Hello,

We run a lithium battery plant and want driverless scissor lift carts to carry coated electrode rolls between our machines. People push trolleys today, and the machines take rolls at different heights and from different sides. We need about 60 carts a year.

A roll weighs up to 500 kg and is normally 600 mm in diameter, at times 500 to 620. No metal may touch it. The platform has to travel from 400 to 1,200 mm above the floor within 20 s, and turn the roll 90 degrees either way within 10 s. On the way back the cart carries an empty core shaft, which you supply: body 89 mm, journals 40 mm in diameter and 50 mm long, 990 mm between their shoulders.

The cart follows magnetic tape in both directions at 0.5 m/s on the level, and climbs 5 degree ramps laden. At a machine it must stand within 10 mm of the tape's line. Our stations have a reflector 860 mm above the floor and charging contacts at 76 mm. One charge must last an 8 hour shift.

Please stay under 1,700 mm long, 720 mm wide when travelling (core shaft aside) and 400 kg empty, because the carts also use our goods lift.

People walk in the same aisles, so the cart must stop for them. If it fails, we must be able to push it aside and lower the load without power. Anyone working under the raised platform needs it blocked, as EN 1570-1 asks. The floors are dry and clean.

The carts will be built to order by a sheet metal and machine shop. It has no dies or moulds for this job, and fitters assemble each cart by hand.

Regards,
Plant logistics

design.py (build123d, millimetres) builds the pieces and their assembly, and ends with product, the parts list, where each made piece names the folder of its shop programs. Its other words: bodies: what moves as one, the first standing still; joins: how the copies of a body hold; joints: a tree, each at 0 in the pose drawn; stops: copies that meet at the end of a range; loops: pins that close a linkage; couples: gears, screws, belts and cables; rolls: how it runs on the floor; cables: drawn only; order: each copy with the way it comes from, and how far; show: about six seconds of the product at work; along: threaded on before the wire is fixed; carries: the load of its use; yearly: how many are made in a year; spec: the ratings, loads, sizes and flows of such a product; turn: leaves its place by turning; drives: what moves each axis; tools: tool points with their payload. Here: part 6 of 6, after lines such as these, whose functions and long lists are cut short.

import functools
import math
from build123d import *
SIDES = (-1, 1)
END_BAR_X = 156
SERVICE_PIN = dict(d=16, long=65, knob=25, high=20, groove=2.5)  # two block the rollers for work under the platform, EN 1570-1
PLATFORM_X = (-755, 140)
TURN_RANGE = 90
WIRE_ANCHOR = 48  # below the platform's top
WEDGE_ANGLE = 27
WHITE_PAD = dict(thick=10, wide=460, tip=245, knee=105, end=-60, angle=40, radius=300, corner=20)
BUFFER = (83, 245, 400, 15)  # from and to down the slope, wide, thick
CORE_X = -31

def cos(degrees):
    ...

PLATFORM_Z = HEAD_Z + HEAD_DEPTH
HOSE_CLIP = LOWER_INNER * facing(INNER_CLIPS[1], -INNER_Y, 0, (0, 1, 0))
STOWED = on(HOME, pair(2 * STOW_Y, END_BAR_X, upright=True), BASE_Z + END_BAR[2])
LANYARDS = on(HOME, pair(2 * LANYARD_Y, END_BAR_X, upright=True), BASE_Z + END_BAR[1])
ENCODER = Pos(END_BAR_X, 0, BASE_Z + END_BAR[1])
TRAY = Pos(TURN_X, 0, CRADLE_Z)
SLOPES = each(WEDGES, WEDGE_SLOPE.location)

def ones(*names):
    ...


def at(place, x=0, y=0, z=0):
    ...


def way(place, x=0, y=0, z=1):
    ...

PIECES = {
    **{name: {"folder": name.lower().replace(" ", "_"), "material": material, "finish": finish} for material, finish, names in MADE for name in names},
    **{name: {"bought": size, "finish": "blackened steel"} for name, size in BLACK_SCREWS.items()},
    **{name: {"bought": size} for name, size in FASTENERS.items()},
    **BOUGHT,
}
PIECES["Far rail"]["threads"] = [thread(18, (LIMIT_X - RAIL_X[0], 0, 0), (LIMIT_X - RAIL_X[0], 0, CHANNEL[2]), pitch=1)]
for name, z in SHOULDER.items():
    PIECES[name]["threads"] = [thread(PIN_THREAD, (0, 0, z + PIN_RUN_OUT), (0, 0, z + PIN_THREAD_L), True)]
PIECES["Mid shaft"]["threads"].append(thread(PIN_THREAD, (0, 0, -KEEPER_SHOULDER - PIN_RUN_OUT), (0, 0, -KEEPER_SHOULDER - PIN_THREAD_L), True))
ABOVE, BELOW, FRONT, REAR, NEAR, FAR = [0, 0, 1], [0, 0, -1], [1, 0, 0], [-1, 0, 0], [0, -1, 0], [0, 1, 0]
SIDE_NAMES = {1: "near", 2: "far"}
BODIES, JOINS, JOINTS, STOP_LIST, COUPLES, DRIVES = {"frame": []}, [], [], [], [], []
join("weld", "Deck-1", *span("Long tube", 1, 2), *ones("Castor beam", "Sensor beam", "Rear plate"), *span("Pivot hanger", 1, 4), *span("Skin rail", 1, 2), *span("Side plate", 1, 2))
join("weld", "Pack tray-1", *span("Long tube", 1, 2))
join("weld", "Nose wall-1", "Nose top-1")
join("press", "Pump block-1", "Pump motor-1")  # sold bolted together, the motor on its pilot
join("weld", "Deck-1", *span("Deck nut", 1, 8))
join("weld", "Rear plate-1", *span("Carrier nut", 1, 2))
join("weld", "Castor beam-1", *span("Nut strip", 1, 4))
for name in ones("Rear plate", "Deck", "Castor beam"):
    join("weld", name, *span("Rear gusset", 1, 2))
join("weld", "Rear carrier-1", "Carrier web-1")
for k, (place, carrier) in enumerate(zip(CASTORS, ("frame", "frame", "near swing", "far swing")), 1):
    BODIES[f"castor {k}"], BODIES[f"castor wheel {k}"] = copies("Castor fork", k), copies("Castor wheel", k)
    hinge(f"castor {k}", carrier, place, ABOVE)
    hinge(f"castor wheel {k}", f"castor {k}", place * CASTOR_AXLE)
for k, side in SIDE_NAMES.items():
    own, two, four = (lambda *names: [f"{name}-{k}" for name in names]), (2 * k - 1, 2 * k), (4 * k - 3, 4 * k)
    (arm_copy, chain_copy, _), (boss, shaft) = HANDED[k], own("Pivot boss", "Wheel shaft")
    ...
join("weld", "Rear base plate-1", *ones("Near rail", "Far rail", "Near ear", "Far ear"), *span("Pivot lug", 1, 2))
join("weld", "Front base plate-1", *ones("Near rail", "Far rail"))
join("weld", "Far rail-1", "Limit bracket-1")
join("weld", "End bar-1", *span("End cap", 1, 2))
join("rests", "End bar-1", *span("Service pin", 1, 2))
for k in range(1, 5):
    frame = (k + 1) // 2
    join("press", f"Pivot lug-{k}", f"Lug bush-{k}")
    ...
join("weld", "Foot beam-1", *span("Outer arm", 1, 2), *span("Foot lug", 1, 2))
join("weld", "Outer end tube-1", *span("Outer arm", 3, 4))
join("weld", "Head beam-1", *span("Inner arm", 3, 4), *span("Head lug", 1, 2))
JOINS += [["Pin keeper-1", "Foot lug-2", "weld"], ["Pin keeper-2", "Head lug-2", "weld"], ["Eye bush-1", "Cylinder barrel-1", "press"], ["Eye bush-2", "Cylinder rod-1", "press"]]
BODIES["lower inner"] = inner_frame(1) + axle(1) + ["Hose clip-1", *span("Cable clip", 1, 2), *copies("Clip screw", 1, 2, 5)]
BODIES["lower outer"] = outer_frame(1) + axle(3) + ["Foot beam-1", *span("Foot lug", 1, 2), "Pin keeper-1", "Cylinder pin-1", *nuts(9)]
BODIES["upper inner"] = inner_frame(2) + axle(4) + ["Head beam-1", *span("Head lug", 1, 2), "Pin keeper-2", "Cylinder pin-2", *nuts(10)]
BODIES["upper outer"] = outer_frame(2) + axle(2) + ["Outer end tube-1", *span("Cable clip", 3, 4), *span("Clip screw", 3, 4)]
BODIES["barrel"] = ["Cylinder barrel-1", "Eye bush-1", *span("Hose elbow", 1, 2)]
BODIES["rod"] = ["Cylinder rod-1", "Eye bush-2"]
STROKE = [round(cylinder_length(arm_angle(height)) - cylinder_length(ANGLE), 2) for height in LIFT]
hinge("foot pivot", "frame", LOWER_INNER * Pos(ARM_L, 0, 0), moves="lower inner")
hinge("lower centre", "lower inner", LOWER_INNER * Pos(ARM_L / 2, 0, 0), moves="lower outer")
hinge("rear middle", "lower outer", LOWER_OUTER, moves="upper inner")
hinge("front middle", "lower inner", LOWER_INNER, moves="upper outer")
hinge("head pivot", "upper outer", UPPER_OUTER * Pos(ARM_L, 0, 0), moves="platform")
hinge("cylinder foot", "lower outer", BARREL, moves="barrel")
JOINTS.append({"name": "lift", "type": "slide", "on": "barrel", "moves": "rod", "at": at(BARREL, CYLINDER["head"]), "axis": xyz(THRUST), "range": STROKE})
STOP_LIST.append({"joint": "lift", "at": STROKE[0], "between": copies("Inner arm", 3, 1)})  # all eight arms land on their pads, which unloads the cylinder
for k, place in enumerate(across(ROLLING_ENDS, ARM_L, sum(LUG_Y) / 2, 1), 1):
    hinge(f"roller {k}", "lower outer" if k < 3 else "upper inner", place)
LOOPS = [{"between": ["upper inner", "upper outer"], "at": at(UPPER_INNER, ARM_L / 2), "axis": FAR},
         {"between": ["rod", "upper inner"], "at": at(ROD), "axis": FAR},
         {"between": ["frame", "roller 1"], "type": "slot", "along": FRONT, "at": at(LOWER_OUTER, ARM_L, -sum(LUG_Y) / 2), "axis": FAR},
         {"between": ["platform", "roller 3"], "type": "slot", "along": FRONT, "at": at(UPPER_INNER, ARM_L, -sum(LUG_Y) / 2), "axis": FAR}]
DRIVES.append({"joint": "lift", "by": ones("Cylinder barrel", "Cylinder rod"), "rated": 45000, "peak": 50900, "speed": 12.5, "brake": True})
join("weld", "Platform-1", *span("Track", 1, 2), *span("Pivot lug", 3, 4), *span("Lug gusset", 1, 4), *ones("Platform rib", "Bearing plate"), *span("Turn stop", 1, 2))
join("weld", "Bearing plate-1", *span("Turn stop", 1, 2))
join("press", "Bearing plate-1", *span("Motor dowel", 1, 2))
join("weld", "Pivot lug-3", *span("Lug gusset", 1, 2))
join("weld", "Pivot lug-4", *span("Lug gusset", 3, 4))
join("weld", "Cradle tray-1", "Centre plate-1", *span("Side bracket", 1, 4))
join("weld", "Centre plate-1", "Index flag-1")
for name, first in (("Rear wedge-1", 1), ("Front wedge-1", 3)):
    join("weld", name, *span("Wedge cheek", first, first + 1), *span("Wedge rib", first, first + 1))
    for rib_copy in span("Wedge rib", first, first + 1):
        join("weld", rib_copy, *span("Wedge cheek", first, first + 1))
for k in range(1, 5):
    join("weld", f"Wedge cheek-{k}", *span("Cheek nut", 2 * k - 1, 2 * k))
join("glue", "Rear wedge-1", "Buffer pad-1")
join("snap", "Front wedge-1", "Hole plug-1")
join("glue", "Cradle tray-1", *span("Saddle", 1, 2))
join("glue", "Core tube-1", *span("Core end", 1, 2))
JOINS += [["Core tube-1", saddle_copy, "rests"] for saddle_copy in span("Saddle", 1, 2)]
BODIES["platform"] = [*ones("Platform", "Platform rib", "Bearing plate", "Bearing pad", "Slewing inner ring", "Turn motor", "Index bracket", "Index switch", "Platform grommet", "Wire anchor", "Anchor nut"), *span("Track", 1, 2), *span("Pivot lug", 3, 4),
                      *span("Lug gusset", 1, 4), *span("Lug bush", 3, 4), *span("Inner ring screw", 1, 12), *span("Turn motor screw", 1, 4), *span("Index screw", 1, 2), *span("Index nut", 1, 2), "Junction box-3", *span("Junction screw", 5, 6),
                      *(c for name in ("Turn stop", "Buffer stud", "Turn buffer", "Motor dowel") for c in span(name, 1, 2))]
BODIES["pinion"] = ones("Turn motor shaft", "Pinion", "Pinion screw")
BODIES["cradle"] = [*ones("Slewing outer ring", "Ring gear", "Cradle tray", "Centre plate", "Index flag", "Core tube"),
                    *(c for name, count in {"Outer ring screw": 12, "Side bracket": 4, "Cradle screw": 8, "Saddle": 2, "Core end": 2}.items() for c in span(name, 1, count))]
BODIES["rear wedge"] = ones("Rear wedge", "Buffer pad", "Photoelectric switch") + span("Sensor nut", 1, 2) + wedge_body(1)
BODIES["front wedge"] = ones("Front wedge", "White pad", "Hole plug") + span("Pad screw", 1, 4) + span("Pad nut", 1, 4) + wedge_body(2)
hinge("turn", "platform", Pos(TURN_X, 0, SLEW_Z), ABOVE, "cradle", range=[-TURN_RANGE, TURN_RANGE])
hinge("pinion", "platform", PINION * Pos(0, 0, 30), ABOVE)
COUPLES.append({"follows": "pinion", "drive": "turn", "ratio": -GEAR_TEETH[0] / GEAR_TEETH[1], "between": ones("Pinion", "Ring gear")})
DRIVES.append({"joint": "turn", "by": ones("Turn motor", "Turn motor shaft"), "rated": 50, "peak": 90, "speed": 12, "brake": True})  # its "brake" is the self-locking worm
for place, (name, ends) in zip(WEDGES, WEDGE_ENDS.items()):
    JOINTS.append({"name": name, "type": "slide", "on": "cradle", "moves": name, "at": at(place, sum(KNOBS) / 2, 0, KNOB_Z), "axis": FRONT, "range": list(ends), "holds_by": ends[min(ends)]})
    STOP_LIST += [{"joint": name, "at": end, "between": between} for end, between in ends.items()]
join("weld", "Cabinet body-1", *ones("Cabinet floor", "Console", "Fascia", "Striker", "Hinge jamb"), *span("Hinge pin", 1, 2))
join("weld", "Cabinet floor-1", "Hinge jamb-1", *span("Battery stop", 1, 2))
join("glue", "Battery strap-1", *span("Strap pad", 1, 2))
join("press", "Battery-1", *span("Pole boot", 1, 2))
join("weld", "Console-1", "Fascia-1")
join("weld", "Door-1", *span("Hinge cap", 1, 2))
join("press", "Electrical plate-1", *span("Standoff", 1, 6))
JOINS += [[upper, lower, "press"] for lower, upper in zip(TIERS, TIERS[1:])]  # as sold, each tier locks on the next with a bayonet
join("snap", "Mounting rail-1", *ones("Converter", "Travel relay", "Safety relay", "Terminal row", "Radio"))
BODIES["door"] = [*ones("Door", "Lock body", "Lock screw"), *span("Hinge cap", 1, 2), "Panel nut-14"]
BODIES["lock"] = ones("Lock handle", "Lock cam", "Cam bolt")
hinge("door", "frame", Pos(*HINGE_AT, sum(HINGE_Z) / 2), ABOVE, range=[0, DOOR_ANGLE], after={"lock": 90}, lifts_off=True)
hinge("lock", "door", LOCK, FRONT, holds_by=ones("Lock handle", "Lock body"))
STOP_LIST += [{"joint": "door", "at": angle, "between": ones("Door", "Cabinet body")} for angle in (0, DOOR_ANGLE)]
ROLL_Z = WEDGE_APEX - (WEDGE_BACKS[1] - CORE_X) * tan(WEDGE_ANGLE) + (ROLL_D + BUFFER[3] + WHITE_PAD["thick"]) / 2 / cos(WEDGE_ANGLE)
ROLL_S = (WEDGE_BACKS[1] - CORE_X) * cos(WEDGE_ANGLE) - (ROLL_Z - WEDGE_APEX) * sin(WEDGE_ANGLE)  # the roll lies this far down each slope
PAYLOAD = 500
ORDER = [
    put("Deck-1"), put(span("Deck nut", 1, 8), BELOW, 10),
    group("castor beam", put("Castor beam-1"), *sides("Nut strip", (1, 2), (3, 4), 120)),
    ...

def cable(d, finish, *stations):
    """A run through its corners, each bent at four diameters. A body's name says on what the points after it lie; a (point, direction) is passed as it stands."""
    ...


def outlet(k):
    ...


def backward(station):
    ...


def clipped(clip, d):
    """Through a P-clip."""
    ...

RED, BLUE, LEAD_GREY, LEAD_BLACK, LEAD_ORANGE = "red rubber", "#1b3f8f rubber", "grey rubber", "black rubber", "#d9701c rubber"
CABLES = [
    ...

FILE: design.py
    *(cable(2, "steel", at(pin, SERVICE_PIN["knob"] / 2 - SERVICE_PIN["groove"], 0, SERVICE_PIN["long"] + 11.5), at(pin, 34, 0, 74), at(pin, 34, s * 20, 6), at(screw, 34, -s * 20, -40), at(screw, 34, 0, 2), at(screw, 3.5, 0, 2))
      for s, pin, screw in zip(SIDES, STOWED, LANYARDS)),
    cable(1, "steel", at(ENCODER, PLATFORM_X[1] + 1 - END_BAR_X, 0, 58), "platform", (PLATFORM_X[1] + 1, 0, PLATFORM_Z - WIRE_ANCHOR - 3.5)),
    cable(12, LEAD_BLACK, outlet(2), ((-225, -75, 180), (0.4, -1, 0.2)), ((-327, -162, 212), (-1, 2, 0)), "barrel", backward(outlet(0))),
    cable(12, LEAD_BLACK, "barrel", outlet(1), "lower inner", *clipped(HOSE_CLIP, 12), "frame", ((-571, -70, 215), FAR), ((-520, 80, 203), (1, 1, -0.3)), backward(outlet(3))),
]

product = {
    "name": "Scissor lift AGV cart",
    "yearly": 60,
    "pieces": PIECES,
    "bodies": BODIES,
    "joins": JOINS,
    "joints": JOINTS,
    "stops": STOP_LIST,
    "loops": LOOPS,
    "couples": COUPLES,
    "rolls": {"along": FRONT, "wheels": [[f"{side} wheel", f"Tyre-{k}"] for k, side in SIDE_NAMES.items()] + [[f"castor wheel {k}", f"Castor wheel-{k}"] for k in range(1, 5)]},
    "drives": DRIVES,
    "tools": [{"on": "Cradle tray-1", "at": at(TRAY, CORE_X, 0, ROLL_Z), "payload_kg": PAYLOAD}],
    "carries": [{"on": ones("White pad", "Buffer pad"), "newtons": round(9.8 * PAYLOAD)}],
    "cables": CABLES,
    "order": ORDER,
    "show": [{"move": {"lift": STROKE[0]}, "seconds": 1.5}, {"move": {"roll": 700}, "seconds": 1.5}, {"move": {"turn": TURN_RANGE}, "seconds": 1},
             {"move": {"lift": STROKE[1]}, "seconds": 1.5}, {"move": {"turn": 0}, "seconds": 1}],
    # The watts are all drives at their rating together; a shift averages about 250 W, which gives the hours.
    "spec": {"grams": 353000, "volts": 24, "watts": 1750, "run_hours": 8,
             "loads": [{"on": pad, "newtons": round(9.8 * PAYLOAD / 2 / cos(WEDGE_ANGLE)), "way": way(slope, z=-1), "at": at(slope, ROLL_S, 0, thick)}
                       for pad, slope, thick in zip(ones("Buffer pad", "White pad"), SLOPES, (BUFFER[3], WHITE_PAD["thick"]))]},
}
